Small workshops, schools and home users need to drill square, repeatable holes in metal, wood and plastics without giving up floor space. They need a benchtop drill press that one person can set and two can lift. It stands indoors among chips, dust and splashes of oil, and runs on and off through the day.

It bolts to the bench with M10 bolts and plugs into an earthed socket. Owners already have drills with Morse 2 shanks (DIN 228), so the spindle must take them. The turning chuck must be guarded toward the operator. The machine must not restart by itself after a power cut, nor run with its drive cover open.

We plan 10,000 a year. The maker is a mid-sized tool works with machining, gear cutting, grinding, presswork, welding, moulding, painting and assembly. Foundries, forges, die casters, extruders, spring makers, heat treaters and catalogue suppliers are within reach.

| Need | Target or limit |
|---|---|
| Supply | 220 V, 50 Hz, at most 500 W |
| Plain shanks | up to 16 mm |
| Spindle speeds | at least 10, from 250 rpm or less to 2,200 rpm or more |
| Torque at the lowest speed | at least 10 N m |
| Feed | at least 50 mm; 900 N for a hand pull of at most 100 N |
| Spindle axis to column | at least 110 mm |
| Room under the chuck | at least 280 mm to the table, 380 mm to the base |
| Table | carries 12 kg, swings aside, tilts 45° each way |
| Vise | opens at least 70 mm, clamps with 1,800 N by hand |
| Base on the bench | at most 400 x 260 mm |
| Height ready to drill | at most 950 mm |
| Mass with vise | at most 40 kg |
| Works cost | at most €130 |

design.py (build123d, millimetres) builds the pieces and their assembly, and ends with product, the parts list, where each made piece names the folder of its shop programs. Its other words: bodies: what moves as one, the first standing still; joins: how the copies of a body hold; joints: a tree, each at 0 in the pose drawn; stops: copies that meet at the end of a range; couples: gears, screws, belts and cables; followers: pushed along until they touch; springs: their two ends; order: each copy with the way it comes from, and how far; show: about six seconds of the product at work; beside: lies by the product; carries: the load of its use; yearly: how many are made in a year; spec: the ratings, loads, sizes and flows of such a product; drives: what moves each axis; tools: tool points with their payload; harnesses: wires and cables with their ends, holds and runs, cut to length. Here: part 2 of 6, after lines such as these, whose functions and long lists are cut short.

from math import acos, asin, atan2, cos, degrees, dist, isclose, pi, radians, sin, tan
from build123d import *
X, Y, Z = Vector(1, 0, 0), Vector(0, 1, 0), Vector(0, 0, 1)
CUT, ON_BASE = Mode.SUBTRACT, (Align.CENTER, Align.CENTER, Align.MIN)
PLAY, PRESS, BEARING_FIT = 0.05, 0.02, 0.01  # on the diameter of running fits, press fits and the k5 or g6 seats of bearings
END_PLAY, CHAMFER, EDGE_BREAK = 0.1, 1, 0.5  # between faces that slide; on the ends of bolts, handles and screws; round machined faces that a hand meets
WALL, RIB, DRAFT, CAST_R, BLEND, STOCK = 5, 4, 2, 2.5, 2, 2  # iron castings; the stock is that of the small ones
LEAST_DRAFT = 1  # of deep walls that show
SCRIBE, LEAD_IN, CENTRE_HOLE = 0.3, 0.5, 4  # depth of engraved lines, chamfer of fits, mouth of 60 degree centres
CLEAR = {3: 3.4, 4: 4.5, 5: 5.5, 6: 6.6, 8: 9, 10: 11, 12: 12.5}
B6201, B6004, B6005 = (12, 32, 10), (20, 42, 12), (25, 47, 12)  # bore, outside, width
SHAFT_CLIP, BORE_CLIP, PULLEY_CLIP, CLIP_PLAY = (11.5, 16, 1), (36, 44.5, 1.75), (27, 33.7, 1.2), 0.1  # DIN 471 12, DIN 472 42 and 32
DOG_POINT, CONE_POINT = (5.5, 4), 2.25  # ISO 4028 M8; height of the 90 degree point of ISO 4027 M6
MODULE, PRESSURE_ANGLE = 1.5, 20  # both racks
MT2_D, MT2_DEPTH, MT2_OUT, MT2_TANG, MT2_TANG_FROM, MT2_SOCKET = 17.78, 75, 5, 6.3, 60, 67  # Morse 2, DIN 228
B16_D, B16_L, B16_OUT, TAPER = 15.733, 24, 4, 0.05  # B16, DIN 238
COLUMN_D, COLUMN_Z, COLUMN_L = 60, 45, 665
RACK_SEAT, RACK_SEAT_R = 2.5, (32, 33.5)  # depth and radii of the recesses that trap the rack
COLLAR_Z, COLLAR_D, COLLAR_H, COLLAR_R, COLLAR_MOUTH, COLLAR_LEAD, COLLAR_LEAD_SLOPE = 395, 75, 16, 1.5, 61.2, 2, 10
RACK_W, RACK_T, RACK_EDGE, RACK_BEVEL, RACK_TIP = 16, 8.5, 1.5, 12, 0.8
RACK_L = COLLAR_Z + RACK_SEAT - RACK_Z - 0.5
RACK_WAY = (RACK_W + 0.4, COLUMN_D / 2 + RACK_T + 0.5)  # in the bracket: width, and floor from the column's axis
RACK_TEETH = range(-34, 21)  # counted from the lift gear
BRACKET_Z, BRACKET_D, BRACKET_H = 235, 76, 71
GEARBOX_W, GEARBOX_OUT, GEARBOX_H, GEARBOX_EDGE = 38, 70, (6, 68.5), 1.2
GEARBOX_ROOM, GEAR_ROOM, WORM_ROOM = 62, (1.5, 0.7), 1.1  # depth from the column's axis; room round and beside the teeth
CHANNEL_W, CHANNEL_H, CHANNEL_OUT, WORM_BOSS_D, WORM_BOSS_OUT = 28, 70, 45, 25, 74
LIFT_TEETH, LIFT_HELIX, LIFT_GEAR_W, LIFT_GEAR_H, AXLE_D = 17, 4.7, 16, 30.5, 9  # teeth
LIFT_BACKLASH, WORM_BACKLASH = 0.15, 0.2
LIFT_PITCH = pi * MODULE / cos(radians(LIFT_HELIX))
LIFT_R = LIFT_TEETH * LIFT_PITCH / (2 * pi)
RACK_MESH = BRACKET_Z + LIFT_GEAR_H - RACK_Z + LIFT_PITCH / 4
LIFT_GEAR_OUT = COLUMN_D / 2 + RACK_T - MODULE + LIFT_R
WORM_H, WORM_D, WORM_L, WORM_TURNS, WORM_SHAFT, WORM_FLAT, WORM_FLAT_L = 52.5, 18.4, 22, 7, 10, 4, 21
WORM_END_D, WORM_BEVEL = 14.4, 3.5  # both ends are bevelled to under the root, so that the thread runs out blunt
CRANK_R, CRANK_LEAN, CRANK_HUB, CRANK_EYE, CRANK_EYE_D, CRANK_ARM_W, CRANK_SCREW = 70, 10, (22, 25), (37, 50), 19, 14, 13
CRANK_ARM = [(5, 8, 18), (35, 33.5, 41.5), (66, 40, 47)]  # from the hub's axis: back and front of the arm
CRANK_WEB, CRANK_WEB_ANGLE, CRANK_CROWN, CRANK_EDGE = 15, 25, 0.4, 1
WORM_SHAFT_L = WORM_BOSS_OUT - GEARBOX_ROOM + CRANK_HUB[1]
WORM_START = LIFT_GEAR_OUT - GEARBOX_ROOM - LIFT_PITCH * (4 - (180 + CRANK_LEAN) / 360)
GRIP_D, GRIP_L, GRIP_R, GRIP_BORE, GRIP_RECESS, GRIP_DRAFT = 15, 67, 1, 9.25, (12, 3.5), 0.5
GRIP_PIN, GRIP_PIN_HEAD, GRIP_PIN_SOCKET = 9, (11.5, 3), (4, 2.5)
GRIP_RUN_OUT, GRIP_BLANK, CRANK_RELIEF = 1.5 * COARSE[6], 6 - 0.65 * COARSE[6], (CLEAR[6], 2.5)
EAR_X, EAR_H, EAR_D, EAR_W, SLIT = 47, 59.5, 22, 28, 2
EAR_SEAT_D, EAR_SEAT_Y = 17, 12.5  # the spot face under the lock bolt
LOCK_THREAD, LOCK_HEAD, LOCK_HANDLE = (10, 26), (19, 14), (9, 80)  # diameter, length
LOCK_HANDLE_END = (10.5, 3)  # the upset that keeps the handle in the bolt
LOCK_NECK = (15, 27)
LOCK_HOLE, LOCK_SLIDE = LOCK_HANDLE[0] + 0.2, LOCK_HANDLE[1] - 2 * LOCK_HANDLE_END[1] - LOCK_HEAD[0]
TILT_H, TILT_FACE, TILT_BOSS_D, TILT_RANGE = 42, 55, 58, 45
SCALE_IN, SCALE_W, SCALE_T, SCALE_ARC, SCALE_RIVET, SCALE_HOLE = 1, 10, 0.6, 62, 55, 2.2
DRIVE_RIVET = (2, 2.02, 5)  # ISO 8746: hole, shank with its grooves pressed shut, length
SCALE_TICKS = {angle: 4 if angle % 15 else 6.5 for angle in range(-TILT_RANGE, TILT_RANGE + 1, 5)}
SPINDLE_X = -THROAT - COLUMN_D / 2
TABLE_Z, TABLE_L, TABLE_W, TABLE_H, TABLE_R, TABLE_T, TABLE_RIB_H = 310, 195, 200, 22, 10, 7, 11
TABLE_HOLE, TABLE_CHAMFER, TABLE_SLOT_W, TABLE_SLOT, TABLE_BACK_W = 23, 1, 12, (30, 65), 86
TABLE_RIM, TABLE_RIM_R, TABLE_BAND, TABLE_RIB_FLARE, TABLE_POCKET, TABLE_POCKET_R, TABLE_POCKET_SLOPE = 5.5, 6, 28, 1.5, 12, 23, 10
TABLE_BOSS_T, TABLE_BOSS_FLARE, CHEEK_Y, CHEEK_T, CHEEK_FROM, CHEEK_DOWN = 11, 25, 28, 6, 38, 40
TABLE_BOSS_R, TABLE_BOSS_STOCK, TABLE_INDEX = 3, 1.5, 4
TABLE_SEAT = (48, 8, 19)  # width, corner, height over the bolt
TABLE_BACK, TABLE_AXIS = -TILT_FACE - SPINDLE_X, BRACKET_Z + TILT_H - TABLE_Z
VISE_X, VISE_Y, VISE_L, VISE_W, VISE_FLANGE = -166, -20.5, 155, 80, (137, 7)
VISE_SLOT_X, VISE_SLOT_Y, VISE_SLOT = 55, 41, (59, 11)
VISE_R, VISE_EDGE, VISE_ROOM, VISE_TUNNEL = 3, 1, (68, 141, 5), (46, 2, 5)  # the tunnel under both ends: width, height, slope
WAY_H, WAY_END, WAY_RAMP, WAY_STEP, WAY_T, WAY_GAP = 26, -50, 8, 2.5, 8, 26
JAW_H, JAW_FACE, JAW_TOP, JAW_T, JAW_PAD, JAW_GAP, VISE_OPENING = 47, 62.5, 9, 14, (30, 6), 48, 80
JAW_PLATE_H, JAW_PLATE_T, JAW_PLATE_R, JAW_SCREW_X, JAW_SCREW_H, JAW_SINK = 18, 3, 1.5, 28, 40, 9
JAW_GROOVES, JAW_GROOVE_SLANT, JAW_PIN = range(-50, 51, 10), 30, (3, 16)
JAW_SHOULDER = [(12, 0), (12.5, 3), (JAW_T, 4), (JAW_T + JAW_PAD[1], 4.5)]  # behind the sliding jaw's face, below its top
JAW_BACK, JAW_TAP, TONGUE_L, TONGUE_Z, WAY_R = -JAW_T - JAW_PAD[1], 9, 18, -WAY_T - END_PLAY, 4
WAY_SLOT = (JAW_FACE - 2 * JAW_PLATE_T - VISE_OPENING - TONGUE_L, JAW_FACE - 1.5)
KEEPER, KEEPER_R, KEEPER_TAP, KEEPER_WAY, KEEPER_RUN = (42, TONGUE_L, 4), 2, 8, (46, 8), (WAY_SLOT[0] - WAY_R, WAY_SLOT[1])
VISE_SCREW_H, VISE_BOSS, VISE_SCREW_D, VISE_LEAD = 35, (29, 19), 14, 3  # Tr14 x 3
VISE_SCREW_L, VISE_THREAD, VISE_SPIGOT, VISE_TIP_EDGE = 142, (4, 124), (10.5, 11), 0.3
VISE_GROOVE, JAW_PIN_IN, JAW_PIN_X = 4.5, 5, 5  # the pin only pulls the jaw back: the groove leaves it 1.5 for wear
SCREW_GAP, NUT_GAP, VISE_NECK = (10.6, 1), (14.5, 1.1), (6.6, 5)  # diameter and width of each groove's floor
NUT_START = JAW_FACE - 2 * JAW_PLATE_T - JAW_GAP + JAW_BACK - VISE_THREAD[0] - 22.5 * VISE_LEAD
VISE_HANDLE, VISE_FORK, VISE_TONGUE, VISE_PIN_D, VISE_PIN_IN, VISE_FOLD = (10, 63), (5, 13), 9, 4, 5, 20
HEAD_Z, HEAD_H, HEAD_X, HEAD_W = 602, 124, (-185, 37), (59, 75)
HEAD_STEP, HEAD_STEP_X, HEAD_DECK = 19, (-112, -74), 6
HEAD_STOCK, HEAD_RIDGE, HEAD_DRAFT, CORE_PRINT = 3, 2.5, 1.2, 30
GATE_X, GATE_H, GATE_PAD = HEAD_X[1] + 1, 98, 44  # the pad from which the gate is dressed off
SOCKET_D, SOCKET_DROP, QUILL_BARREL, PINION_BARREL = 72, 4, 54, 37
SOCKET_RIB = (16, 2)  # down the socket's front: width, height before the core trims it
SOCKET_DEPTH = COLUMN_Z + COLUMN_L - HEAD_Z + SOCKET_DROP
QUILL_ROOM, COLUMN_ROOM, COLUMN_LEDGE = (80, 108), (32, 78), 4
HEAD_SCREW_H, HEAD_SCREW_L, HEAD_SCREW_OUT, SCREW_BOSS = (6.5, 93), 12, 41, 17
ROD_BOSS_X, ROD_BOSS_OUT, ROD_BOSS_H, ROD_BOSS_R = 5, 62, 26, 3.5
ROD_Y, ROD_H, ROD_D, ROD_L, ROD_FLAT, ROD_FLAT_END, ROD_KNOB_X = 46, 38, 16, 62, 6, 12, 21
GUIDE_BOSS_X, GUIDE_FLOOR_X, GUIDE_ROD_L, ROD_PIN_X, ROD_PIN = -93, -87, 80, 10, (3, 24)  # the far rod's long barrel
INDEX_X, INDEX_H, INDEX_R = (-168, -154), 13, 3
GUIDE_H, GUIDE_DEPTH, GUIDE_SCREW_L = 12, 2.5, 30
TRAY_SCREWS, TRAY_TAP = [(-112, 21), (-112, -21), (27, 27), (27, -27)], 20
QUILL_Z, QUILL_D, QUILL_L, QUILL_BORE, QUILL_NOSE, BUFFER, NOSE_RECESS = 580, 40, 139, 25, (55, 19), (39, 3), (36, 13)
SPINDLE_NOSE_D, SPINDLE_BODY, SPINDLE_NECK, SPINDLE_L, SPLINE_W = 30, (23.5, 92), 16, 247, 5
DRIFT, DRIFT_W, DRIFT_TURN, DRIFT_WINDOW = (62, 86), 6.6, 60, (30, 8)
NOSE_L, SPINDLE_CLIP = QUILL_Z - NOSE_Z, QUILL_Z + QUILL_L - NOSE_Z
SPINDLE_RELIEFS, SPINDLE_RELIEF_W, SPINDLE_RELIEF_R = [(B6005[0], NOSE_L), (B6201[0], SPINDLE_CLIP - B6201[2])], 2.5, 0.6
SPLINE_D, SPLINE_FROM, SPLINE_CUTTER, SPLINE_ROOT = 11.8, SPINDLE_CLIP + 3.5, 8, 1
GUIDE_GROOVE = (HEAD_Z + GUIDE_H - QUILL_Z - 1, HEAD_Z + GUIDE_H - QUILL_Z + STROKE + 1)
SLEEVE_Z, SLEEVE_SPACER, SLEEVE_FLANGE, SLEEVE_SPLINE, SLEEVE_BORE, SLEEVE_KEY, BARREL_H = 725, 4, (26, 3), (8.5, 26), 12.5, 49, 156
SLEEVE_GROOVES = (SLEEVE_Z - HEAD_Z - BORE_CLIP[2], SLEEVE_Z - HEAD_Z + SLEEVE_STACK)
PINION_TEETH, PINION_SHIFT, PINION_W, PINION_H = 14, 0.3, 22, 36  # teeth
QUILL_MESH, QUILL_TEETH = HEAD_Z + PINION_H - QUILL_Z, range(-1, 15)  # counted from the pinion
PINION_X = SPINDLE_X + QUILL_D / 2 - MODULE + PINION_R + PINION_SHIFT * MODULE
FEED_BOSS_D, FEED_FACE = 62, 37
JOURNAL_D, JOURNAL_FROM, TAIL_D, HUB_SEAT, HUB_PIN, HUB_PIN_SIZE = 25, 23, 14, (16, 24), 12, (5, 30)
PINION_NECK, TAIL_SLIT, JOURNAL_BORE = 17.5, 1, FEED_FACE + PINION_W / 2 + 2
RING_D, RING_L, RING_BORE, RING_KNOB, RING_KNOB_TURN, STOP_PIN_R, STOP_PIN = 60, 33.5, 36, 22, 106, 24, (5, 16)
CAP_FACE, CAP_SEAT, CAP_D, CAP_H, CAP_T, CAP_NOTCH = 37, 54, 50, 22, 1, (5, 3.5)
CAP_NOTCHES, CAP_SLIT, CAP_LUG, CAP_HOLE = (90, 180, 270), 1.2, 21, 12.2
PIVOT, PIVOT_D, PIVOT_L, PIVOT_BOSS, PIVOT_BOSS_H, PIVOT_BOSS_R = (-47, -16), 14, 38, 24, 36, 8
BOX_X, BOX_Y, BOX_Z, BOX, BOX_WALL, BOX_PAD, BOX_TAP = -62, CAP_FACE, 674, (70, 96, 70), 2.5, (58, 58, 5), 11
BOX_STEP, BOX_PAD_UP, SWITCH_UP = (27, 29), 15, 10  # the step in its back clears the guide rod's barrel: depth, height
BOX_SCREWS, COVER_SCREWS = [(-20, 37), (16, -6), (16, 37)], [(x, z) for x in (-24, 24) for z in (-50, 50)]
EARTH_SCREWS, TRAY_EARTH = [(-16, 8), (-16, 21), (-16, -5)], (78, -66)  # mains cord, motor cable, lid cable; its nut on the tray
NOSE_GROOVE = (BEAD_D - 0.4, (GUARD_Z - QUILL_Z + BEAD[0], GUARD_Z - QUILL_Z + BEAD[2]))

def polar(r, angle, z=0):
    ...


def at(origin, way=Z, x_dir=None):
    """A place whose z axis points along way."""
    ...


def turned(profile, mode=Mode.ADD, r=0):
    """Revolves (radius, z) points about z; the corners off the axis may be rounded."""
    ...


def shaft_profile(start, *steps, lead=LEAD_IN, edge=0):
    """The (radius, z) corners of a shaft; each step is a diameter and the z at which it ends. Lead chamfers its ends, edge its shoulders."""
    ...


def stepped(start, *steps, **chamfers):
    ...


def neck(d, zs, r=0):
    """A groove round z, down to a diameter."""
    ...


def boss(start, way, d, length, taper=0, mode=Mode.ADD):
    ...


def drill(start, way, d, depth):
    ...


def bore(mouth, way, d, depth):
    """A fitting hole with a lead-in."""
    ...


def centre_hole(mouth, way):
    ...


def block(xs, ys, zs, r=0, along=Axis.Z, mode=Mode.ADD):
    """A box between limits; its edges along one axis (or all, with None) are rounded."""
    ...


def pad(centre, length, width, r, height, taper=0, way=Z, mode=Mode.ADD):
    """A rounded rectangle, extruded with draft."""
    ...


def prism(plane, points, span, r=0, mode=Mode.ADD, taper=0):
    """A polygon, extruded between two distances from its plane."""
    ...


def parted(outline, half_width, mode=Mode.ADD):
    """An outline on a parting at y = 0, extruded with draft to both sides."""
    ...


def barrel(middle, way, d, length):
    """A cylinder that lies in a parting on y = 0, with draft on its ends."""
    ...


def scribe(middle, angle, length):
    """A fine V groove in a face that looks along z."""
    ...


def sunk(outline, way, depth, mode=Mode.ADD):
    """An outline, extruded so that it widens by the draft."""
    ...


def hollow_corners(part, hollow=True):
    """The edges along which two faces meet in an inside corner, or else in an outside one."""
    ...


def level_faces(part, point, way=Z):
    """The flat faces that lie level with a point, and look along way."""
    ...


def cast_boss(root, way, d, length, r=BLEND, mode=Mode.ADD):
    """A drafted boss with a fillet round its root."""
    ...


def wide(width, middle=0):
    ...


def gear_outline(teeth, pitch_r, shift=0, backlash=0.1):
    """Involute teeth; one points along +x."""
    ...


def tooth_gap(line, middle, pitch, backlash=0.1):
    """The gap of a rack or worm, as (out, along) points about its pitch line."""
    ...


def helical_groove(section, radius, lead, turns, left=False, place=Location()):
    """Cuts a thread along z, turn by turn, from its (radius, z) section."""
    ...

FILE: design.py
def make_rack():
    """Its back lies on y = 0 and its slanted teeth point to -y."""
    with BuildPart() as rack:
        block(wide(RACK_W), (-RACK_T, 0), (0, RACK_L))
        chamfer(rack.edges().filter_by(Axis.Z).group_by(Axis.Y)[0], RACK_EDGE)
        side = [(0, 0), (0, RACK_L), (-RACK_TIP, RACK_L), (-RACK_T, RACK_L - RACK_BEVEL), (-RACK_T, RACK_BEVEL), (-RACK_TIP, 0)]
        prism(Plane.YZ, side, wide(RACK_W), mode=Mode.INTERSECT)
        slant = Plane((0, 0, RACK_MESH), -Y, (-cos(radians(LIFT_HELIX)), 0, sin(radians(LIFT_HELIX))))
        with BuildSketch(slant):
            with Locations(*[(0, k * pi * MODULE) for k in RACK_TEETH]):
                Polygon(*tooth_gap(RACK_T - MODULE, 0, pi * MODULE), align=None)
        extrude(amount=2 * RACK_W, both=True, mode=CUT)
    return rack.part


def collar_casting():
    with BuildPart() as collar:
        boss((0, 0, 0), Z, COLLAR_D, COLLAR_H, 1)
        fillet(collar.edges().sort_by(Axis.Z)[-1], COLLAR_R)
        boss((0, 0, COLLAR_H), -Z, COLLAR_MOUTH, COLLAR_LEAD, COLLAR_LEAD_SLOPE, CUT)  # run-out for the boring tool
    return collar.part


def make_rack_collar():
    with BuildPart() as collar:
        add(collar_casting())
        drill((0, 0, 0), Z, COLUMN_D, COLLAR_H)
        turned([(0, 0), (RACK_SEAT_R[1], 0), (RACK_SEAT_R[0], RACK_SEAT), (0, RACK_SEAT)], CUT)
        drill((0, 0, COLLAR_H / 2), Y, 6, COLLAR_D)  # set screw
    return collar.part


# Table and lift

def bracket_casting(stock=0):
    """Split collar with gear case, clamp ears and tilt boss, parted on y = 0. Origin: the column's axis, on its underside. Stock lies on both ends."""
    with BuildPart() as bracket:
        boss((0, 0, -2 * WALL), Z, BRACKET_D, BRACKET_H + 4 * WALL)
        with BuildPart() as case:
            pad((0, -GEARBOX_OUT, sum(GEARBOX_H) / 2), GEARBOX_W, GEARBOX_H[1] - GEARBOX_H[0], CAST_R, GEARBOX_OUT, -LEAST_DRAFT, Y)
            fillet(case.edges().group_by(Axis.Y)[0], GEARBOX_EDGE)
        boss((-TILT_FACE, 0, TILT_H), X, TILT_BOSS_D, TILT_FACE)
        with BuildSketch(Plane.XZ):
            SlotCenterPoint((EAR_X / 2, EAR_H), (EAR_X, EAR_H), EAR_D)
        extrude(amount=EAR_W / 2, both=True, taper=1)
        fillet(hollow_corners(bracket.part), CAST_R)
        with BuildPart() as channel:
            pad((0, -CHANNEL_OUT, BRACKET_H / 2), CHANNEL_W, CHANNEL_H, CAST_R, CHANNEL_OUT, -LEAST_DRAFT, Y)
            fillet(channel.edges().group_by(Axis.Y)[0], BLEND)
        fillet(hollow_corners(bracket.part).sort_by_distance((0, -CHANNEL_OUT, GEARBOX_H[0]))[0], BLEND)
        cast_boss((0, -GEARBOX_OUT, WORM_H), -Y, WORM_BOSS_D, WORM_BOSS_OUT - GEARBOX_OUT + STOCK)
        ends = [(-BRACKET_D - STOCK, -stock / 2), (0, -stock), (BRACKET_D + STOCK, -stock / 2)]
        prism(Plane.YZ, ends + [(y, BRACKET_H - z) for y, z in ends[::-1]], wide(2 * BRACKET_D), mode=Mode.INTERSECT)
    return bracket.part


def gear_room():
    """Room for lift gear and worm, open to the bracket's bore"""
    d = 2 * (LIFT_R + MODULE + GEAR_ROOM[0])
    with BuildPart() as room:
        with BuildSketch(Plane.YZ):
            SlotCenterPoint((-LIFT_GEAR_OUT / 2, LIFT_GEAR_H), (0, LIFT_GEAR_H), d)
        extrude(amount=LIFT_GEAR_W / 2 + GEAR_ROOM[1], both=True, taper=DRAFT)
        fillet(hollow_corners(room.part, False), BLEND)
        with BuildPart() as worm:
            boss((0, 0, WORM_H), -Y, WORM_D + 2 * (MODULE + WORM_ROOM), GEARBOX_ROOM)
            fillet(worm.edges().sort_by(Axis.Y)[0], BLEND)
    return room.part


def scale_rivet_holes():
    """Mouth and outward direction of each."""
    ways = [Vector(0, side * sin(radians(SCALE_RIVET)), cos(radians(SCALE_RIVET))) for side in (-1, 1)]
    return [(Vector(SCALE_IN + SCALE_W / 2 - TILT_FACE, 0, TILT_H) + out * TILT_BOSS_D / 2, out) for out in ways]


def make_table_bracket():
    with BuildPart() as bracket:
        add(bracket_casting())
        add(gear_room(), mode=CUT)
        drill((0, 0, 0), Z, COLUMN_D, BRACKET_H)
        block(wide(RACK_WAY[0]), (-RACK_WAY[1], 0), (0, BRACKET_H), mode=CUT)
        drill((0, -WORM_BOSS_OUT, WORM_H), -Y, WORM_BOSS_D, STOCK)
        drill((0, 0, WORM_H), -Y, WORM_SHAFT, WORM_BOSS_OUT)
        drill((-GEARBOX_W, -LIFT_GEAR_OUT, LIFT_GEAR_H), X, AXLE_D, 2 * GEARBOX_W)
        drill((0, 0, TILT_H), -X, 12, TILT_FACE)
        for mouth, out in scale_rivet_holes():
            drill(mouth, -out, DRIVE_RIVET[0], DRIVE_RIVET[2] + 1)
        drill((EAR_X, 0, EAR_H), -Y, 10, EAR_W)
        drill((EAR_X, 0, EAR_H), Y, CLEAR[10], EAR_W)
        drill((EAR_X, EAR_SEAT_Y, EAR_H), Y, EAR_SEAT_D, EAR_W)
        block((0, EAR_X + EAR_D), wide(SLIT), (0, BRACKET_H), mode=CUT)
    return bracket.part


def make_lift_gear():
    """Left-hand helical gear between worm and rack"""
    twist = degrees(LIFT_GEAR_W * tan(radians(LIFT_HELIX)) / LIFT_R)
    outline = gear_outline(LIFT_TEETH, LIFT_R, backlash=LIFT_BACKLASH)
    with BuildPart() as gear:
        loft([Pos(0, 0, side * LIFT_GEAR_W / 2) * Rot(0, 0, -side * twist / 2) * outline for side in (-1, 1)], ruled=True)
        Hole(AXLE_D / 2 + PLAY)
    return gear.part


def make_gear_axle():
    with BuildPart() as axle:
        stepped(-GEARBOX_W / 2, (AXLE_D + PRESS, GEARBOX_W / 2))
    return axle.part


def worm_profile():
    """The (radius, z) corners from the worm's free end to the end of its shaft."""
    end_r, tip_r, r = WORM_END_D / 2, WORM_D / 2 + MODULE, (WORM_SHAFT - PLAY) / 2
    return [(end_r, -WORM_L), (tip_r, WORM_BEVEL - WORM_L), (tip_r, -WORM_BEVEL), (end_r, 0), (r, 0), (r, WORM_SHAFT_L - LEAD_IN), (r - LEAD_IN, WORM_SHAFT_L)]


def make_worm_shaft():
    """One left-hand start. Origin: the thrust shoulder; the flat for the crank's screw faces +x."""
    with BuildPart() as worm:
        turned([(0, -WORM_L), *worm_profile(), (0, WORM_SHAFT_L)])
        helical_groove(tooth_gap(WORM_D / 2, WORM_START, LIFT_PITCH, WORM_BACKLASH), WORM_D / 2, LIFT_PITCH, WORM_TURNS, left=True)
        block((WORM_FLAT, WORM_SHAFT), wide(WORM_SHAFT), (WORM_SHAFT_L - WORM_FLAT_L, WORM_SHAFT_L), mode=CUT)
    return worm.part


def crank_casting():
    """The hub lies along z, the swept arm toward -x; parted on y = 0. Stock lies on the faces that run."""
    (hub_d, hub_l), (inner, outer) = CRANK_HUB, CRANK_EYE
    with BuildPart() as crank:
        with BuildSketch(Plane.XZ):
            with BuildLine():
                back = ThreePointArc(*[(-out, z) for out, z, _ in CRANK_ARM])
                front = ThreePointArc(*[(-out, z) for out, _, z in CRANK_ARM])
                Line(back @ 0, front @ 0)
                Line(back @ 1, front @ 1)
            make_face()
        extrude(amount=CRANK_ARM_W / 2, dir=-Y, taper=DRAFT)
        fillet(crank.edges().group_by(Axis.Y)[0].sort_by(SortBy.LENGTH)[-2:], CAST_R)
        with BuildPart():  # the web that leads the hub into the arm
            face, flank = hub_l - CRANK_EDGE, polar(hub_d / 2 - CRANK_CROWN, -90 - CRANK_WEB_ANGLE)
            waist = flank.Y + (CRANK_WEB + flank.X) * tan(radians(CRANK_WEB_ANGLE))
            prism(Plane.XZ, [(0, CRANK_ARM[0][1]), (0, face), (-CRANK_WEB, face), (-CRANK_WEB, face - CAST_R)], (0, hub_d / 2), taper=DRAFT)
            prism(Plane.XY, [(0, 0), (flank.X, flank.Y), (-CRANK_WEB, waist), (-CRANK_WEB, 0)], (0, hub_l), mode=Mode.INTERSECT)
        mirror(about=Plane.XZ)
        for x, d, foot, top in ((0, hub_d, -STOCK, hub_l), (-CRANK_R, CRANK_EYE_D, inner, outer + STOCK)):
            low, high, r, edge = foot + CRANK_CROWN, top - CRANK_CROWN, d / 2, CRANK_EDGE
            with BuildPart(mode=Mode.PRIVATE) as eye:
                turned([(0, foot), (r - edge, low), (r, low + edge), (r, high - edge), (r - edge, high), (0, top)])
            add(Pos(x, 0, 0) * eye.part)
    return crank.part


def make_crank():
    hub_d, (inner, outer) = CRANK_HUB[0], CRANK_EYE
    with BuildPart() as crank:
        add(crank_casting())
        drill((0, 0, 0), -Z, hub_d + 1, STOCK)
        drill((-CRANK_R, 0, outer), Z, CRANK_EYE_D + 1, STOCK)
        drill((0, 0, 0), Z, WORM_SHAFT, inner)
        drill((-CRANK_R, 0, inner), Z, 6, outer - inner)
        drill((-CRANK_R, 0, outer), -Z, *CRANK_RELIEF)
        drill((0, 0, CRANK_SCREW), X, 6, hub_d)
    return crank.part


def make_crank_grip():
    with BuildPart() as grip:
        boss((0, 0, 0), Z, GRIP_D, GRIP_L)
        fillet(grip.edges().sort_by(Axis.Z)[-1], GRIP_R)
        for end in (-Z, Z):
            boss(Z * GRIP_L / 2, end, GRIP_BORE, GRIP_L / 2, -GRIP_DRAFT, CUT)
        boss((0, 0, GRIP_L), -Z, *GRIP_RECESS, 2 * GRIP_DRAFT, CUT)
    return grip.part


def grip_pin_steps():
    """The thread's blank, the journal and the head."""
    return [(GRIP_BLANK, 0), (GRIP_PIN, GRIP_L - GRIP_PIN_HEAD[1]), (GRIP_PIN_HEAD[0], GRIP_L)]


def make_grip_pin():
    """A shoulder screw, M6. Origin: its shoulder."""
    flats, depth = GRIP_PIN_SOCKET
    with BuildPart() as pin:
        stepped(CRANK_EYE[0] - CRANK_EYE[1], (6, -GRIP_RUN_OUT), *grip_pin_steps())
        with BuildSketch(Plane.XY.offset(GRIP_L)):
            RegularPolygon(flats / 2, 6, major_radius=False)
        extrude(amount=-depth, mode=CUT)
    return pin.part


def make_lock_bolt():
    """M10 draw bolt of the bracket's clamp. Origin: its shoulder."""
    (neck_d, neck_l), (head_d, head_l) = LOCK_NECK, LOCK_HEAD
    with BuildPart() as bolt:
        stepped(-LOCK_THREAD[1], (LOCK_THREAD[0], 0), (neck_d, neck_l), (head_d, neck_l + head_l), lead=CHAMFER)
        drill((-head_d / 2, 0, neck_l + head_l / 2), X, LOCK_HOLE, head_d)
    return bolt.part


def make_lock_handle():
    """A tommy bar that slides through the bolt between two upset ends, so that it is always worked on the side away from the column. Origin: under the first end."""
    (d, length), (end_d, end_l) = LOCK_HANDLE, LOCK_HANDLE_END
    with BuildPart() as handle:
        stepped(-end_l, (end_d, 0), (d, length - 2 * end_l), (end_d, length - end_l), lead=CHAMFER)
    return handle.part


def scale_strip(d, width, arc, ticks, rivet):
    """A strip bent about z, through the arc to each side of +x."""
    with BuildPart() as strip:
        with BuildSketch(Plane.XZ.rotated((0, 0, -arc))):
            with Locations((d / 2, 0)):
                Rectangle(SCALE_T, width, align=Align.MIN)
        revolve(axis=Axis.Z, revolution_arc=2 * arc)
        for angle, length in ticks.items():
            with Locations(Rot(0, 0, angle) * Pos(d / 2 + SCALE_T, 0, 0)):
                Box(0.4, 0.4, 2 * length, mode=CUT)
        for side in (-1, 1):
            drill((0, 0, width / 2), polar(1, side * rivet), SCALE_HOLE, d)
    return strip.part


def make_tilt_scale():
    return scale_strip(TILT_BOSS_D, SCALE_W, SCALE_ARC, SCALE_TICKS, SCALE_RIVET)


def table_room():
    """The hollow underside: it leaves the tilt lug with its two cheeks, a band along each diagonal and two cross ribs."""
    depth = TILT_BOSS_D / 2 - TABLE_AXIS + 1
    front = TABLE_BACK - TABLE_BOSS_T - TABLE_BOSS_STOCK - depth * tan(radians(DRAFT))
    with BuildSketch(Plane.XY.offset(-TABLE_T)) as floor:
        RectangleRounded(TABLE_L - 2 * TABLE_RIM, TABLE_W - 2 * TABLE_RIM, TABLE_RIM_R)
        with Locations((front, 0)):
            RectangleRounded(TABLE_L, TABLE_BACK_W - 2 * WALL, TABLE_BOSS_R, align=(Align.MIN, Align.CENTER), mode=CUT)
        for y in (-CHEEK_Y, CHEEK_Y):
            SlotCenterPoint((front, y), (CHEEK_FROM + CHEEK_T / 2, y), CHEEK_T, mode=CUT)
        roots = [(TABLE_L / 2 - WALL, TABLE_BACK_W / 2 - WALL), *[(front, y) for y in wide(CHEEK_T, CHEEK_Y)]]
        fillet([floor.vertices().sort_by_distance((x, side * y, 0))[0] for x, y in roots for side in (-1, 1)], CAST_R)
    with BuildPart() as room:
        sunk(floor.sketch, -Z, depth)
        for angle in range(0, 180, 45):
            half = (TABLE_BAND if angle % 90 else RIB) / 2
            section = [(0, -half - TABLE_RIB_FLARE), (0, half + TABLE_RIB_FLARE), (-TABLE_RIB_H, half), (-TABLE_RIB_H, -half)]
            prism(Plane((0, 0, 0), Z, polar(1, angle)), section, wide(2 * TABLE_L), mode=CUT)
        fillet(hollow_corners(room.part, False).filter_by_position(Axis.Z, -TABLE_H, 0), BLEND)
        for angle in range(45, 360, 90):
            with BuildPart(mode=Mode.PRIVATE) as pocket:
                pad((TABLE_POCKET_R, 0, -TABLE_T), TABLE_POCKET, TABLE_POCKET, CAST_R, TABLE_RIB_H, -TABLE_POCKET_SLOPE, -Z)
                fillet(pocket.edges().group_by(Axis.Z)[-1], BLEND)
            add(pocket.part, rotation=(0, 0, angle))
    return room.part


def table_casting(stock=0):
    """Origin: the middle of its top. Stock lies on the tilt face; without it, the edges of the top are broken."""
    front, back, foot, half = TABLE_BACK - TABLE_BOSS_T, TABLE_BACK + stock, TABLE_AXIS - TILT_BOSS_D / 2, TABLE_BACK_W / 2
    with BuildPart() as lug:
        with BuildSketch(Plane.YZ):
            with BuildLine():
                near, far = (Y * TABLE_AXIS + polar(TILT_BOSS_D / 2, angle) for angle in (-TABLE_BOSS_FLARE, 180 + TABLE_BOSS_FLARE))
                knee = near.Y + (half - WALL - near.X) / tan(radians(TABLE_BOSS_FLARE))
                ThreePointArc(near, (0, foot), far)
                Polyline(far, (WALL - half, knee), (half - WALL, knee), near)
            make_face()
        extrude(amount=back, dir=X)
        back_pad = [(TABLE_BACK + out, side * (half - out)) for out, side in ((-WALL, -1), (WALL, -1), (WALL, 1), (-WALL, 1))]
        prism(-Plane.XY, back_pad, (0, TABLE_H - 1), taper=DRAFT)
        prism(Plane.XZ, [(CHEEK_FROM, 0), (CHEEK_FROM, foot - 1), (back - stock / 2, foot - 1), (back, 0)], wide(TABLE_W), mode=Mode.INTERSECT)
        if not stock:
            chamfer(lug.edges().group_by(Axis.Z)[-1], EDGE_BREAK)
    with BuildPart() as table:
        pad((0, 0, 0), TABLE_L, TABLE_W, TABLE_R, TABLE_H, way=-Z)
        draft(table.faces().sort_by(Axis.Z)[1:-1], -Plane.XY, LEAST_DRAFT)
        fillet(table.edges().group_by(Axis.Z)[0], BLEND)
        if not stock:
            chamfer(table.edges().group_by(Axis.Z)[-1], EDGE_BREAK)
        add(lug.part)
        add(table_room(), mode=CUT)
        slope = [(CHEEK_FROM - CHEEK_T / 2, -TABLE_RIB_H - 0.1), (front - WALL, -CHEEK_DOWN), (front - WALL, foot), (CHEEK_FROM - CHEEK_T / 2, foot)]
        prism(Plane.XZ, slope, wide(TABLE_BACK_W), mode=CUT)
        with BuildSketch():
            Circle(TABLE_HOLE / 2)
            for way in (X + Y, X - Y, Y - X, -X - Y):
                SlotCenterPoint(way * sum(TABLE_SLOT) / 2, way * TABLE_SLOT[1], TABLE_SLOT_W)
        extrude(amount=TABLE_H, dir=-Z, taper=-DRAFT, mode=CUT)
        if not stock:
            chamfer(table.faces().sort_by(Axis.Z)[-1].inner_wires().sort_by(SortBy.LENGTH)[1:].edges(), EDGE_BREAK)
    return table.part


def make_table():
    seat_w, seat_r, seat_h = TABLE_SEAT
    front = TABLE_BACK - TABLE_BOSS_T
    with BuildPart() as table:
        add(table_casting())
        # A flat seat for the bolt in the drafted lug
        block((front - 2 * seat_r - 2, front), wide(seat_w), (TABLE_AXIS - TILT_BOSS_D, TABLE_AXIS + seat_h), seat_r, mode=CUT)
        drill((front, 0, TABLE_AXIS), X, CLEAR[12], TABLE_BOSS_T)
        turned([(0, 0), (TABLE_HOLE / 2 + TABLE_CHAMFER, 0), (0, -TABLE_HOLE / 2 - TABLE_CHAMFER)], CUT)
        prism(Plane.XY, [(TABLE_BACK - 2 * SCRIBE, 0), (TABLE_BACK, -2 * SCRIBE), (TABLE_BACK, 2 * SCRIBE)], (-TABLE_INDEX, 0), mode=CUT)  # index of the tilt scale
    return table.part


# Vise

def trapezoid_gap(floor_d, floor_w, mouth_d, middle):
    """The groove of a 30 degree thread, as (radius, z) points."""
    mouth_w = floor_w + abs(mouth_d - floor_d) * tan(radians(15))
    return [(d / 2, middle + w / 2) for d, w in ((floor_d, -floor_w), (mouth_d, -mouth_w), (mouth_d, mouth_w), (floor_d, floor_w))]


def vise_outside():
    """As cast, with stock on sole, ways and jaw. Origin: the middle of the finished sole; the fixed jaw stands toward +y."""
    end, (flange_w, flange_t), (boss_d, boss_l), s, deck = VISE_L / 2, VISE_FLANGE, VISE_BOSS, STOCK, WAY_H - WAY_STEP
    with BuildPart() as body:
        half = [(flange_w / 2, -s), (flange_w / 2 - 0.5, flange_t), (VISE_W / 2 + 0.5, flange_t), (VISE_W / 2 - 0.4, JAW_H + s)]
        prism(Plane.XZ, half + [(-x, z) for x, z in half[::-1]], wide(2 * VISE_L))
        fillet(body.edges().filter_by(Axis.Y).group_by(Axis.Z)[1], BLEND)
        side = [(-VISE_L, -s), (VISE_L, -s), (VISE_L, WAY_H), (end - 1, WAY_H), (end - 2.5, WAY_H + 1), (JAW_FACE + JAW_TOP - 0.4, JAW_H + s), (JAW_FACE - s, JAW_H + s),
                (JAW_FACE - s - 1, WAY_H + s), (WAY_END + WAY_RAMP, WAY_H + s), (WAY_END, deck), (-VISE_L, deck)]
        prism(Plane.YZ, side, wide(2 * flange_w), mode=Mode.INTERSECT)
        with BuildPart():
            with BuildSketch(Plane.XZ):
                with BuildLine():
                    near, far = (Y * VISE_SCREW_H + polar(boss_d / 2, angle) for angle in (DRAFT, 180 - DRAFT))
                    foot = near.X + near.Y * tan(radians(DRAFT))
                    ThreePointArc(near, (0, VISE_SCREW_H + boss_d / 2), far)
                    Polyline(far, (-foot, 0), (foot, 0), near)
                make_face()
            extrude(amount=VISE_L)
            prism(Plane.YZ, [(0, 0), (boss_l + 1 - end, 0), (boss_l - 1 - end, 2 * VISE_SCREW_H), (0, 2 * VISE_SCREW_H)], wide(VISE_W), mode=CUT)
        fillet(hollow_corners(body.part).filter_by(lambda edge: edge.center().Y < WAY_END - 1 or 0 < edge.center().Y < JAW_FACE), BLEND)
        pad((0, 0, -s), 2 * flange_w, VISE_L + 1, VISE_R, 2 * VISE_SCREW_H, DRAFT, mode=Mode.INTERSECT)
        fillet(body.faces().sort_by(Axis.Y)[0].edges().sort_by(Axis.Z)[1:], VISE_EDGE)
        with BuildSketch(Plane.XY.offset(-s)):
            with GridLocations(2 * VISE_SLOT_X, 2 * VISE_SLOT_Y, 2, 2):
                SlotOverall(*VISE_SLOT, rotation=90)
        extrude(amount=flange_t + s, taper=-DRAFT, mode=CUT)
        pad((0, sum(WAY_SLOT) / 2, flange_t), WAY_GAP - 2 * s - 1, WAY_SLOT[1] - WAY_SLOT[0] - 2 * s - 1, WAY_R, WAY_H + s - flange_t, -DRAFT, mode=CUT)
        pad((0, sum(WAY_SLOT) / 2, WAY_H + s), WAY_GAP - 2 * s + 1, WAY_SLOT[1] - WAY_SLOT[0] - 2 * s + 1, WAY_R, WAY_H, -DRAFT, mode=CUT)
    return body.part


def vise_room():
    """The hollow underside"""
    with BuildPart() as room:
        pad((0, 0, -STOCK), *VISE_ROOM, WAY_H - WAY_T, DRAFT)
        fillet(room.edges().group_by(Axis.Z)[-1], CAST_R)
        pad((0, 0, -STOCK), VISE_TUNNEL[0], VISE_L + 4 * BLEND, BLEND, STOCK + VISE_TUNNEL[1], VISE_TUNNEL[2])
    return room.part


def make_vise_body():
    with BuildPart() as body:
        add(vise_outside())
        add(vise_room(), mode=CUT)
        block(wide(2 * VISE_W), wide(2 * VISE_L), (0, JAW_H + VISE_BOSS[0]), mode=Mode.INTERSECT)
        block(wide(2 * VISE_W), (WAY_END, JAW_FACE), (WAY_H, JAW_H), mode=CUT)
        block(wide(2 * VISE_W), (WAY_END, VISE_L), (JAW_H, JAW_H + STOCK), mode=CUT)
        block(wide(WAY_GAP), WAY_SLOT, (0, WAY_H), WAY_R, mode=CUT)
        block(wide(KEEPER_WAY[0]), KEEPER_RUN, (0, WAY_H - WAY_T), KEEPER_WAY[1], mode=CUT)
        drill((0, -VISE_L / 2, VISE_SCREW_H), Y, VISE_SCREW_D - VISE_LEAD, VISE_BOSS[1] + 1)
        gap = trapezoid_gap(*NUT_GAP, VISE_SCREW_D - VISE_LEAD - 0.4, 0)
        helical_groove(gap, VISE_SCREW_D / 2, VISE_LEAD, 9, place=at((0, NUT_START, VISE_SCREW_H), Y))
        for x in (-JAW_SCREW_X, JAW_SCREW_X):
            drill((x, JAW_FACE, JAW_SCREW_H), Y, 4, JAW_T)
    return body.part

def jaw_casting():
    """With stock on face, sole and tongue. Origin: the foot of the finished face, on the ways."""
    high, pad_w, s = JAW_H - WAY_H, JAW_PAD[0], STOCK
    front = [(pad_w / 2, TONGUE_Z - s), (pad_w / 2, -s), (VISE_W / 2, -s), (VISE_W / 2, high)]
    plan = [(pad_w / 2 - 0.9, JAW_BACK), (pad_w / 2 - 0.6, -JAW_T), (VISE_W, -JAW_T), (VISE_W, s)]
    with BuildPart() as jaw:
        prism(Plane.XY, plan + [(-x, y) for x, y in plan[::-1]], (-high, high))
        fillet(jaw.edges().filter_by(Axis.Z).filter_by_position(Axis.X, -pad_w, pad_w), BLEND)
        prism(Plane.XZ, front + [(-x, z) for x, z in front[::-1]], (-s, -JAW_BACK), BLEND, Mode.INTERSECT, HEAD_DRAFT)
        prism(Plane.YZ, [*[(-back, high - down) for back, down in JAW_SHOULDER], (JAW_BACK, high)], wide(VISE_W), mode=CUT)
    return jaw.part


def jaw_tongue():
    """The corners of the tongue that runs between the ways."""
    half = [(WAY_GAP / 2 - END_PLAY, 0), (WAY_GAP / 2 - END_PLAY, WAY_R - TONGUE_L), (WAY_GAP / 2 - WAY_R, -TONGUE_L)]
    return half + [(-x, y) for x, y in half[::-1]]


def make_vise_jaw():
    high = JAW_H - WAY_H
    with BuildPart() as jaw:
        add(jaw_casting())
        block(wide(2 * VISE_W), (-VISE_L, 0), (0, JAW_H), mode=Mode.INTERSECT)
        prism(Plane.XY, jaw_tongue(), (TONGUE_Z, 0))
        drill((0, JAW_BACK, VISE_SCREW_H - WAY_H), Y, *VISE_SPIGOT)  # its flat floor takes the screw's thrust
        drill((JAW_PIN_X, JAW_BACK + JAW_PIN_IN, TONGUE_Z), Z, JAW_PIN[0], JAW_H)  # right through, so that a punch drives the pin out
        for side in (-1, 1):
            drill((side * JAW_SCREW_X, 0, JAW_SCREW_H - WAY_H), -Y, 4, JAW_TAP)
        drill((0, -TONGUE_L / 2, TONGUE_Z), Z, 6, KEEPER_TAP)  # keeper screw
    return jaw.part


def make_jaw_plate():
    """Its grooved face lies on z = 0, with the screws on the x axis."""
    with BuildPart() as plate:
        pad((0, JAW_H - JAW_SCREW_H - JAW_PLATE_H / 2, -JAW_PLATE_T), VISE_W, JAW_PLATE_H, JAW_PLATE_R, JAW_PLATE_T)
        for x in JAW_GROOVES:
            for side in (-1, 1):
                scribe((x, 0, 0), side * JAW_GROOVE_SLANT, VISE_W)
        with GridLocations(2 * JAW_SCREW_X, 0, 2, 1):
            CounterSinkHole(CLEAR[4] / 2, JAW_SINK / 2, counter_sink_angle=90)
    return plate.part


def make_keeper_plate():
    """Holds the jaw down on the ways"""
    with BuildPart() as keeper:
        pad((0, 0, 0), KEEPER[0], KEEPER[1], KEEPER_R, KEEPER[2])
        Hole(CLEAR[6] / 2)
    return keeper.part


def vise_spigot():
    """The (radius, z) corners of the screw from its tip to its thread."""
    r, tip = VISE_SPIGOT[0] / 2 - 2 * PLAY, -VISE_SPIGOT[1]
    return [(r - VISE_TIP_EDGE, tip), (r, tip + VISE_TIP_EDGE), (r, VISE_THREAD[0]), (VISE_SCREW_D / 2, VISE_THREAD[0])]


def make_vise_screw():
    """Tr14 x 3. Its flat, greased tip pushes the jaw. Origin: where the spigot enters the jaw."""
    r, spigot_l, (neck_d, neck_w) = VISE_SCREW_D / 2, VISE_SPIGOT[1], VISE_NECK
    start, end = VISE_THREAD[0] - 2 * VISE_LEAD, VISE_THREAD[1]
    gap = trapezoid_gap(*SCREW_GAP, VISE_SCREW_D + 0.4, start)
    with BuildPart() as screw:
        turned([(0, -spigot_l), *vise_spigot(), (r, VISE_SCREW_L - CHAMFER), (r - CHAMFER, VISE_SCREW_L), (0, VISE_SCREW_L)])
        helical_groove(gap, r, VISE_LEAD, (end - start) // VISE_LEAD)
        near, far = wide(neck_w, -VISE_GROOVE)
        turned([(neck_d / 2, near), (r, near), (r, far), (neck_d / 2, far)], CUT)
        block(wide(VISE_FORK[0]), wide(VISE_SCREW_D), (VISE_SCREW_L - VISE_FORK[1], VISE_SCREW_L), mode=CUT)
        drill((-r, 0, VISE_SCREW_L - VISE_PIN_IN), X, VISE_PIN_D, VISE_SCREW_D)
    return screw.part


def make_vise_handle():
    """Folds in the screw's fork. Origin: its pin."""
    d, length = VISE_HANDLE
    with BuildPart() as handle:
        stepped(-VISE_PIN_IN, (d, length), lead=CHAMFER)
        for side in (-1, 1):
            block((side * (VISE_FORK[0] / 2 - END_PLAY), side * d), wide(d), (-VISE_PIN_IN, VISE_TONGUE), mode=CUT)
        drill((-d / 2, 0, 0), X, VISE_PIN_D + 2 * PLAY, d)
    return handle.part


# Head, quill and spindle

def head_sides(inset=0, mode=Mode.ADD):
    """The wedge between the head's two sides, which part toward the rear."""
    (front, rear), (front_w, rear_w), past = HEAD_X, HEAD_W, 40
    spread = past * (rear_w - front_w) / (rear - front)
    half = [(front - past, (front_w - spread) / 2 - inset), (rear + past, (rear_w + spread) / 2 - inset)]
    prism(Plane.XY, [(x, -y) for x, y in half] + half[::-1], (-past, HEAD_H + past), mode=mode)


def side_faces(part):
    return part.faces().filter_by(GeomType.PLANE).filter_by(lambda face: 0.99 < abs(face.normal_at().Y) < 0.9999)


def head_barrels():
    """The column's socket with its screw boss and rib, the gate's pad, the barrel of the drive sleeve, and the fillets that blend them into the head."""
    (front, rear), s, eave = HEAD_X, HEAD_STOCK, HEAD_W[1] / 2 * tan(radians(HEAD_DRAFT))
    with BuildPart() as socket:
        add(barrel(Z * HEAD_STEP, Z, SOCKET_D, 2 * (HEAD_STEP + SOCKET_DROP + s)))
        boss((0, HEAD_SCREW_OUT, HEAD_SCREW_H[0]), -Y, SCREW_BOSS - 1, 2 * WALL, -DRAFT)
        fillet(hollow_corners(socket.part), BLEND)
        with BuildSketch(Plane.XZ, mode=Mode.PRIVATE) as side:
            with Locations((-SOCKET_D / 2, -SOCKET_DROP - s / 2)):
                Rectangle(2 * SOCKET_RIB[1], HEAD_STEP + SOCKET_DROP + 2 * s, align=(Align.CENTER, Align.MIN))
        parted(side.sketch, SOCKET_RIB[0] / 2)
    with BuildPart() as blends:
        cast_boss((0, 0, HEAD_STEP + eave), -Z, SOCKET_D - 0.2, WALL, CAST_R)
        cast_boss((SPINDLE_X, 0, HEAD_H + HEAD_RIDGE - eave), Z, QUILL_BARREL - 0.2, WALL, CAST_R)
        block((front + 0.5, rear - 0.5), wide(HEAD_W[1]), (0, BARREL_H), mode=Mode.INTERSECT)
        head_sides(BLEND + 0.2, Mode.INTERSECT)
    with BuildPart() as gate:
        add(barrel(Vector(rear, 0, GATE_H), X, GATE_PAD, 2 * s + 1))
        cast_boss((rear - eave, 0, GATE_H), X, GATE_PAD - 0.2, s, CAST_R)
    return [socket.part, gate.part, barrel(Vector(SPINDLE_X, 0, HEAD_H), Z, QUILL_BARREL, 2 * (BARREL_H - HEAD_H + s)), blends.part]


def head_casting():
    """Grey iron, parted on y = 0, with stock on its seats. Origin: the column's axis, level with the quill's face."""
    (front, rear), s, top = HEAD_X, HEAD_STOCK, HEAD_H + HEAD_RIDGE
    with BuildPart() as head:
        head_sides()
        with BuildSketch(Plane.XZ.offset(FEED_FACE + s)) as feed_boss:
            with Locations((PINION_X, PINION_H)):
                Circle(FEED_BOSS_D / 2)
            with Locations((sum(INDEX_X) / 2, PINION_H)):
                Rectangle(INDEX_X[1] - INDEX_X[0], INDEX_H)
            fillet(feed_boss.vertices().sort_by(Axis.X)[:4], INDEX_R)
        extrude(amount=3 * WALL, dir=Y, taper=-DRAFT)
        with BuildSketch(Plane.XZ.offset(-CAP_FACE - s)):  # seats of spring cap, guide screw and switch box
            with Locations((PINION_X, PINION_H)):
                Circle(CAP_SEAT / 2)
            SlotCenterPoint(((SPINDLE_X + PINION_X) / 2, (GUIDE_H + PINION_H) / 2), (SPINDLE_X, GUIDE_H), SCREW_BOSS)
            with Locations((BOX_X, BOX_Z + BOX_PAD_UP - HEAD_Z)):
                RectangleRounded(*BOX_PAD)
        extrude(amount=3 * WALL, dir=-Y, taper=-DRAFT)
        boss((0, HEAD_SCREW_OUT, HEAD_SCREW_H[1]), -Y, SCREW_BOSS, 2 * WALL, -DRAFT)
        for start, side in ((ROD_BOSS_X, -1), (GUIDE_BOSS_X, 1)):
            length = rear + 2 * WALL - start
            middle = (start + length / 2, side * ROD_BOSS_OUT, ROD_H)
            pad(middle, length, ROD_BOSS_H, ROD_BOSS_R, ROD_BOSS_OUT, -HEAD_DRAFT, -Y * side)
            fillet(head.faces().sort_by_distance(middle)[0].edges(), CAST_R)
        fillet([edge for face in side_faces(head) for wire in face.inner_wires() for edge in wire.edges()], BLEND)
        with BuildSketch(Plane.XZ, mode=Mode.PRIVATE) as side:
            Polygon((front, -s), (HEAD_STEP_X[0] - 2 * s, -s), (HEAD_STEP_X[1], HEAD_STEP), (rear, HEAD_STEP), (rear, top), (front, top), align=None)
        parted(side.sketch, ROD_BOSS_OUT + 1, Mode.INTERSECT)
        rim = head.edges().filter_by(GeomType.LINE).filter_by(lambda edge: edge.length > HEAD_STEP and edge.center().X < 0)
        fillet([edge for face in side_faces(head) for edge in face.outer_wire().edges() if edge in rim], BLEND)
        for body in head_barrels():
            add(body)
    return head.part


def head_room():
    """The cored inside, open below. It leaves barrels for quill and pinion, two bands round the column and a boss for the arm's pivot"""
    front, rear, ceiling = HEAD_X[0] + WALL, HEAD_X[1] - WALL, HEAD_H + HEAD_RIDGE - HEAD_DECK
    quill, screws, column = SPINDLE_X + QUILL_D / 2 + WALL, TRAY_SCREWS[0][0] + SCREW_BOSS / 2, -SOCKET_D / 2 - 1
    with BuildPart() as room:
        with BuildSketch(Plane.XZ, mode=Mode.PRIVATE) as side:
            Polygon((quill, -CORE_PRINT), (column, -CORE_PRINT), *[(x, COLUMN_ROOM[0]) for x in (column, rear)], *[(x, COLUMN_ROOM[1]) for x in (rear, column)],
                    (column, ceiling), (screws, ceiling), *[(x, QUILL_ROOM[1]) for x in (screws, front)], *[(x, QUILL_ROOM[0]) for x in (front, quill)], align=None)
            with Locations((PINION_X, PINION_H)):
                Circle(PINION_BARREL / 2, mode=CUT)
            fillet(side.vertices(), WALL)
        parted(side.sketch, HEAD_W[1] / 2)
        head_sides(WALL, Mode.INTERSECT)
        fillet([edge for face in side_faces(room) for edge in face.edges()], CAST_R)
        with BuildPart(mode=CUT) as pivot_boss:
            pad((PIVOT[0] + WALL, PIVOT[1] + PIVOT_BOSS / 2, HEAD_H), PIVOT_BOSS + 2 * WALL, 2 * PIVOT_BOSS_H, 2 * WALL, HEAD_W[1] / 2, -HEAD_DRAFT, -Y)
            fillet(pivot_boss.edges().group_by(Axis.Y)[-1], PIVOT_BOSS_R)
        fillet(hollow_corners(room.part, False), BLEND)
    return room.part


def head_rims(part):
    """The faces that a hand meets: round the quill, under the column's socket, and on the feed boss."""
    return [level_faces(part, way * out, way)[0] for way, out in ((-Z, 0), (-Z, SOCKET_DROP), (-Y, FEED_FACE))]


def head_faced():
    s = HEAD_STOCK
    with BuildPart() as head:
        add(head_casting())
        add(head_room(), mode=CUT)
        block((HEAD_X[0], HEAD_STEP_X[1]), wide(HEAD_W[1]), (-s, 0), mode=CUT)
        drill((0, 0, -SOCKET_DROP), -Z, SOCKET_D + 2 * s, s)
        block((HEAD_X[0], HEAD_STEP_X[1]), (-FEED_FACE - s, -FEED_FACE), (0, HEAD_H), mode=CUT)
        chamfer([edge for face in head_rims(head.part) for edge in face.edges()], EDGE_BREAK)
    return head.part


def make_head():
    feed, s = Vector(PINION_X, 0, PINION_H), HEAD_STOCK
    with BuildPart() as head:
        add(head_faced())
        # Faces
        drill((GATE_X, 0, GATE_H), X, GATE_PAD + 2 * s, s)
        drill((SPINDLE_X, 0, BARREL_H), Z, QUILL_BARREL + s, s)
        prism(Plane.YZ, [(SCRIBE - FEED_FACE, PINION_H), *[(-FEED_FACE - SCRIBE, z) for z in wide(4 * SCRIBE, PINION_H)]], (HEAD_X[0], PINION_X), mode=CUT)
        with BuildSketch(Plane.XZ.offset(-CAP_FACE)):  # a lug stays for the spring cap's notch
            before, above = GUIDE_BOSS_X - BLEND, ROD_H + ROD_BOSS_H / 2 + BLEND
            Polygon((HEAD_X[0], 0), (before, 0), (before, above), (-SCREW_BOSS, above), (-SCREW_BOSS, HEAD_H), (HEAD_X[0], HEAD_H), align=None)
            with Locations((PINION_X, PINION_H + CAP_LUG)):
                Rectangle(CAP_NOTCH[0] - 0.2, CAP_D, align=(Align.CENTER, Align.MIN), mode=CUT)
        extrude(amount=s, dir=Y, mode=CUT)
        for place, d in ((PIVOT, PIVOT_BOSS + 1), *[(p, SCREW_BOSS - 1) for p in TRAY_SCREWS]):
            drill((*place, HEAD_H), Z, d, s)
        # Bores
        bore((0, 0, -SOCKET_DROP), Z, COLUMN_D, SOCKET_DEPTH)
        drill((0, 0, 0), Z, COLUMN_D - 2 * COLUMN_LEDGE, BARREL_H)
        bore((SPINDLE_X, 0, 0), Z, QUILL_D, BARREL_H)
        bore((SPINDLE_X, 0, BARREL_H), -Z, B6004[1], BARREL_H - sum(QUILL_ROOM) / 2)  # H7: the standing rings slide in
        for z in SLEEVE_GROOVES:
            drill((SPINDLE_X, 0, z), Z, BORE_CLIP[1], BORE_CLIP[2] + CLIP_PLAY)
        bore(feed - Y * FEED_FACE, Y, JOURNAL_D, JOURNAL_BORE)
        drill(feed, Y, TAIL_D, CAP_FACE)
        drill(feed - Y * FEED_FACE + Z * STOP_PIN_R, Y, STOP_PIN[0], STOP_PIN[1] / 2)
        drill((*PIVOT, HEAD_H), -Z, PIVOT_D, PIVOT_L)
        for end, side in ((0, -1), (GUIDE_FLOOR_X, 1)):
            drill((HEAD_X[1], side * ROD_Y, ROD_H), -X, ROD_D, HEAD_X[1] - end)
            drill((ROD_KNOB_X, side * ROD_Y, ROD_H), Y * side, 8, ROD_BOSS_OUT)
        drill((ROD_PIN_X, ROD_Y + ROD_D / 2, 0), Z, ROD_PIN[0], HEAD_H)
        # Tapped holes
        drill((SPINDLE_X, 0, GUIDE_H), Y, 8, CAP_FACE)
        for z in HEAD_SCREW_H:
            drill((0, 0, z), Y, 8, HEAD_SCREW_OUT)
        for x, y in TRAY_SCREWS:
            drill((x, y, HEAD_H), -Z, 6, TRAY_TAP)
            drill((x, y, HEAD_H), -Z, 5, TRAY_TAP + 2)
        for x, z in BOX_SCREWS + EARTH_SCREWS:
            drill((BOX_X + x, BOX_Y, BOX_Z - HEAD_Z + z), -Y, 4, BOX_TAP)
    return head.part


def make_quill():
    """Origin: the face of its nose. The rack looks to +x and ends a full wall below the upper seat; the guide groove looks to +y. Both seats are H7"""
    with BuildPart() as quill:
        stepped(0, QUILL_NOSE, (QUILL_D - PLAY, QUILL_L), edge=LEAD_IN)
        neck(BUFFER[0], (QUILL_NOSE[1], QUILL_NOSE[1] + BUFFER[1]))
        neck(*NOSE_GROOVE)  # the guard hangs in it
        drill((0, 0, 0), Z, QUILL_BORE, QUILL_L)
        bore((0, 0, 0), Z, B6005[1], B6005[2])
        drill((0, 0, 0), Z, *NOSE_RECESS)
        bore((0, 0, QUILL_L), -Z, B6201[1], B6201[2])
        with BuildSketch(Plane.XZ):
            with Locations(*[(0, k * pi * MODULE) for k in QUILL_TEETH]):
                Polygon(*tooth_gap(QUILL_D / 2 - MODULE, QUILL_MESH, pi * MODULE), align=None)
        extrude(amount=QUILL_D / 2, both=True, mode=CUT)
        with BuildSketch(Plane.XZ.offset(GUIDE_DEPTH - QUILL_D / 2)):
            SlotCenterPoint((0, sum(GUIDE_GROOVE) / 2), (0, GUIDE_GROOVE[1]), DOG_POINT[0] + 2 * PLAY)
        extrude(amount=-GUIDE_DEPTH, mode=CUT)
        with BuildSketch(Plane((0, 0, sum(DRIFT) / 2 - NOSE_L), Z, polar(1, DRIFT_TURN))):
            SlotOverall(*DRIFT_WINDOW)
        extrude(amount=QUILL_D, both=True, mode=CUT)
    return quill.part


def spindle_profile():
    """Nose, lower journal, body, neck, upper journal and splined end."""
    return shaft_profile(0, (SPINDLE_NOSE_D, NOSE_L), (B6005[0] + BEARING_FIT, NOSE_L + B6005[2]), SPINDLE_BODY, (SPINDLE_NECK, SPINDLE_CLIP - B6201[2]),
                         (B6201[0] + BEARING_FIT, SPINDLE_CLIP), (SPLINE_D, SPINDLE_L), edge=0.3)


def morse_socket(stock=0):
    """The socket's wall, from its mouth to its floor."""
    return [((MT2_D - PRESS - TAPER * z) / 2 - stock, z) for z in (0, MT2_SOCKET)]


def make_spindle():
    """Morse 2 socket and drift slot below, four splines above. Origin: the nose"""
    with BuildPart() as spindle:
        turned(spindle_profile())
        for d, z in SPINDLE_RELIEFS:
            neck(d - 2 * SPINDLE_RELIEF_R, (z, z + SPINDLE_RELIEF_W), SPINDLE_RELIEF_R)
        neck(SHAFT_CLIP[0], (SPINDLE_CLIP, SPINDLE_CLIP + SHAFT_CLIP[2] + CLIP_PLAY))
        turned([(0, 0), *morse_socket(), (0, MT2_SOCKET)], CUT)
        centre_hole(Z * SPINDLE_L, -Z)
        with BuildSketch(Plane.YZ):
            with Locations((0, sum(DRIFT) / 2)):
                SlotOverall(DRIFT[1] - DRIFT[0], DRIFT_W, rotation=90)
        extrude(amount=SPINDLE_NOSE_D, both=True, mode=CUT)
        with BuildPart(mode=CUT) as flutes:
            with BuildSketch(Plane.YZ.offset(SPLINE_W / 2)):
                for y in wide(SPLINE_W + SPLINE_CUTTER):
                    SlotCenterPoint((y, SPINDLE_L), (y, SPLINE_FROM + SPLINE_CUTTER / 2), SPLINE_CUTTER)
            extrude(amount=SPLINE_D)
            fillet(flutes.edges().group_by(Axis.X)[0], SPLINE_ROOT)
            mirror(about=Plane.YZ)
    return spindle.part
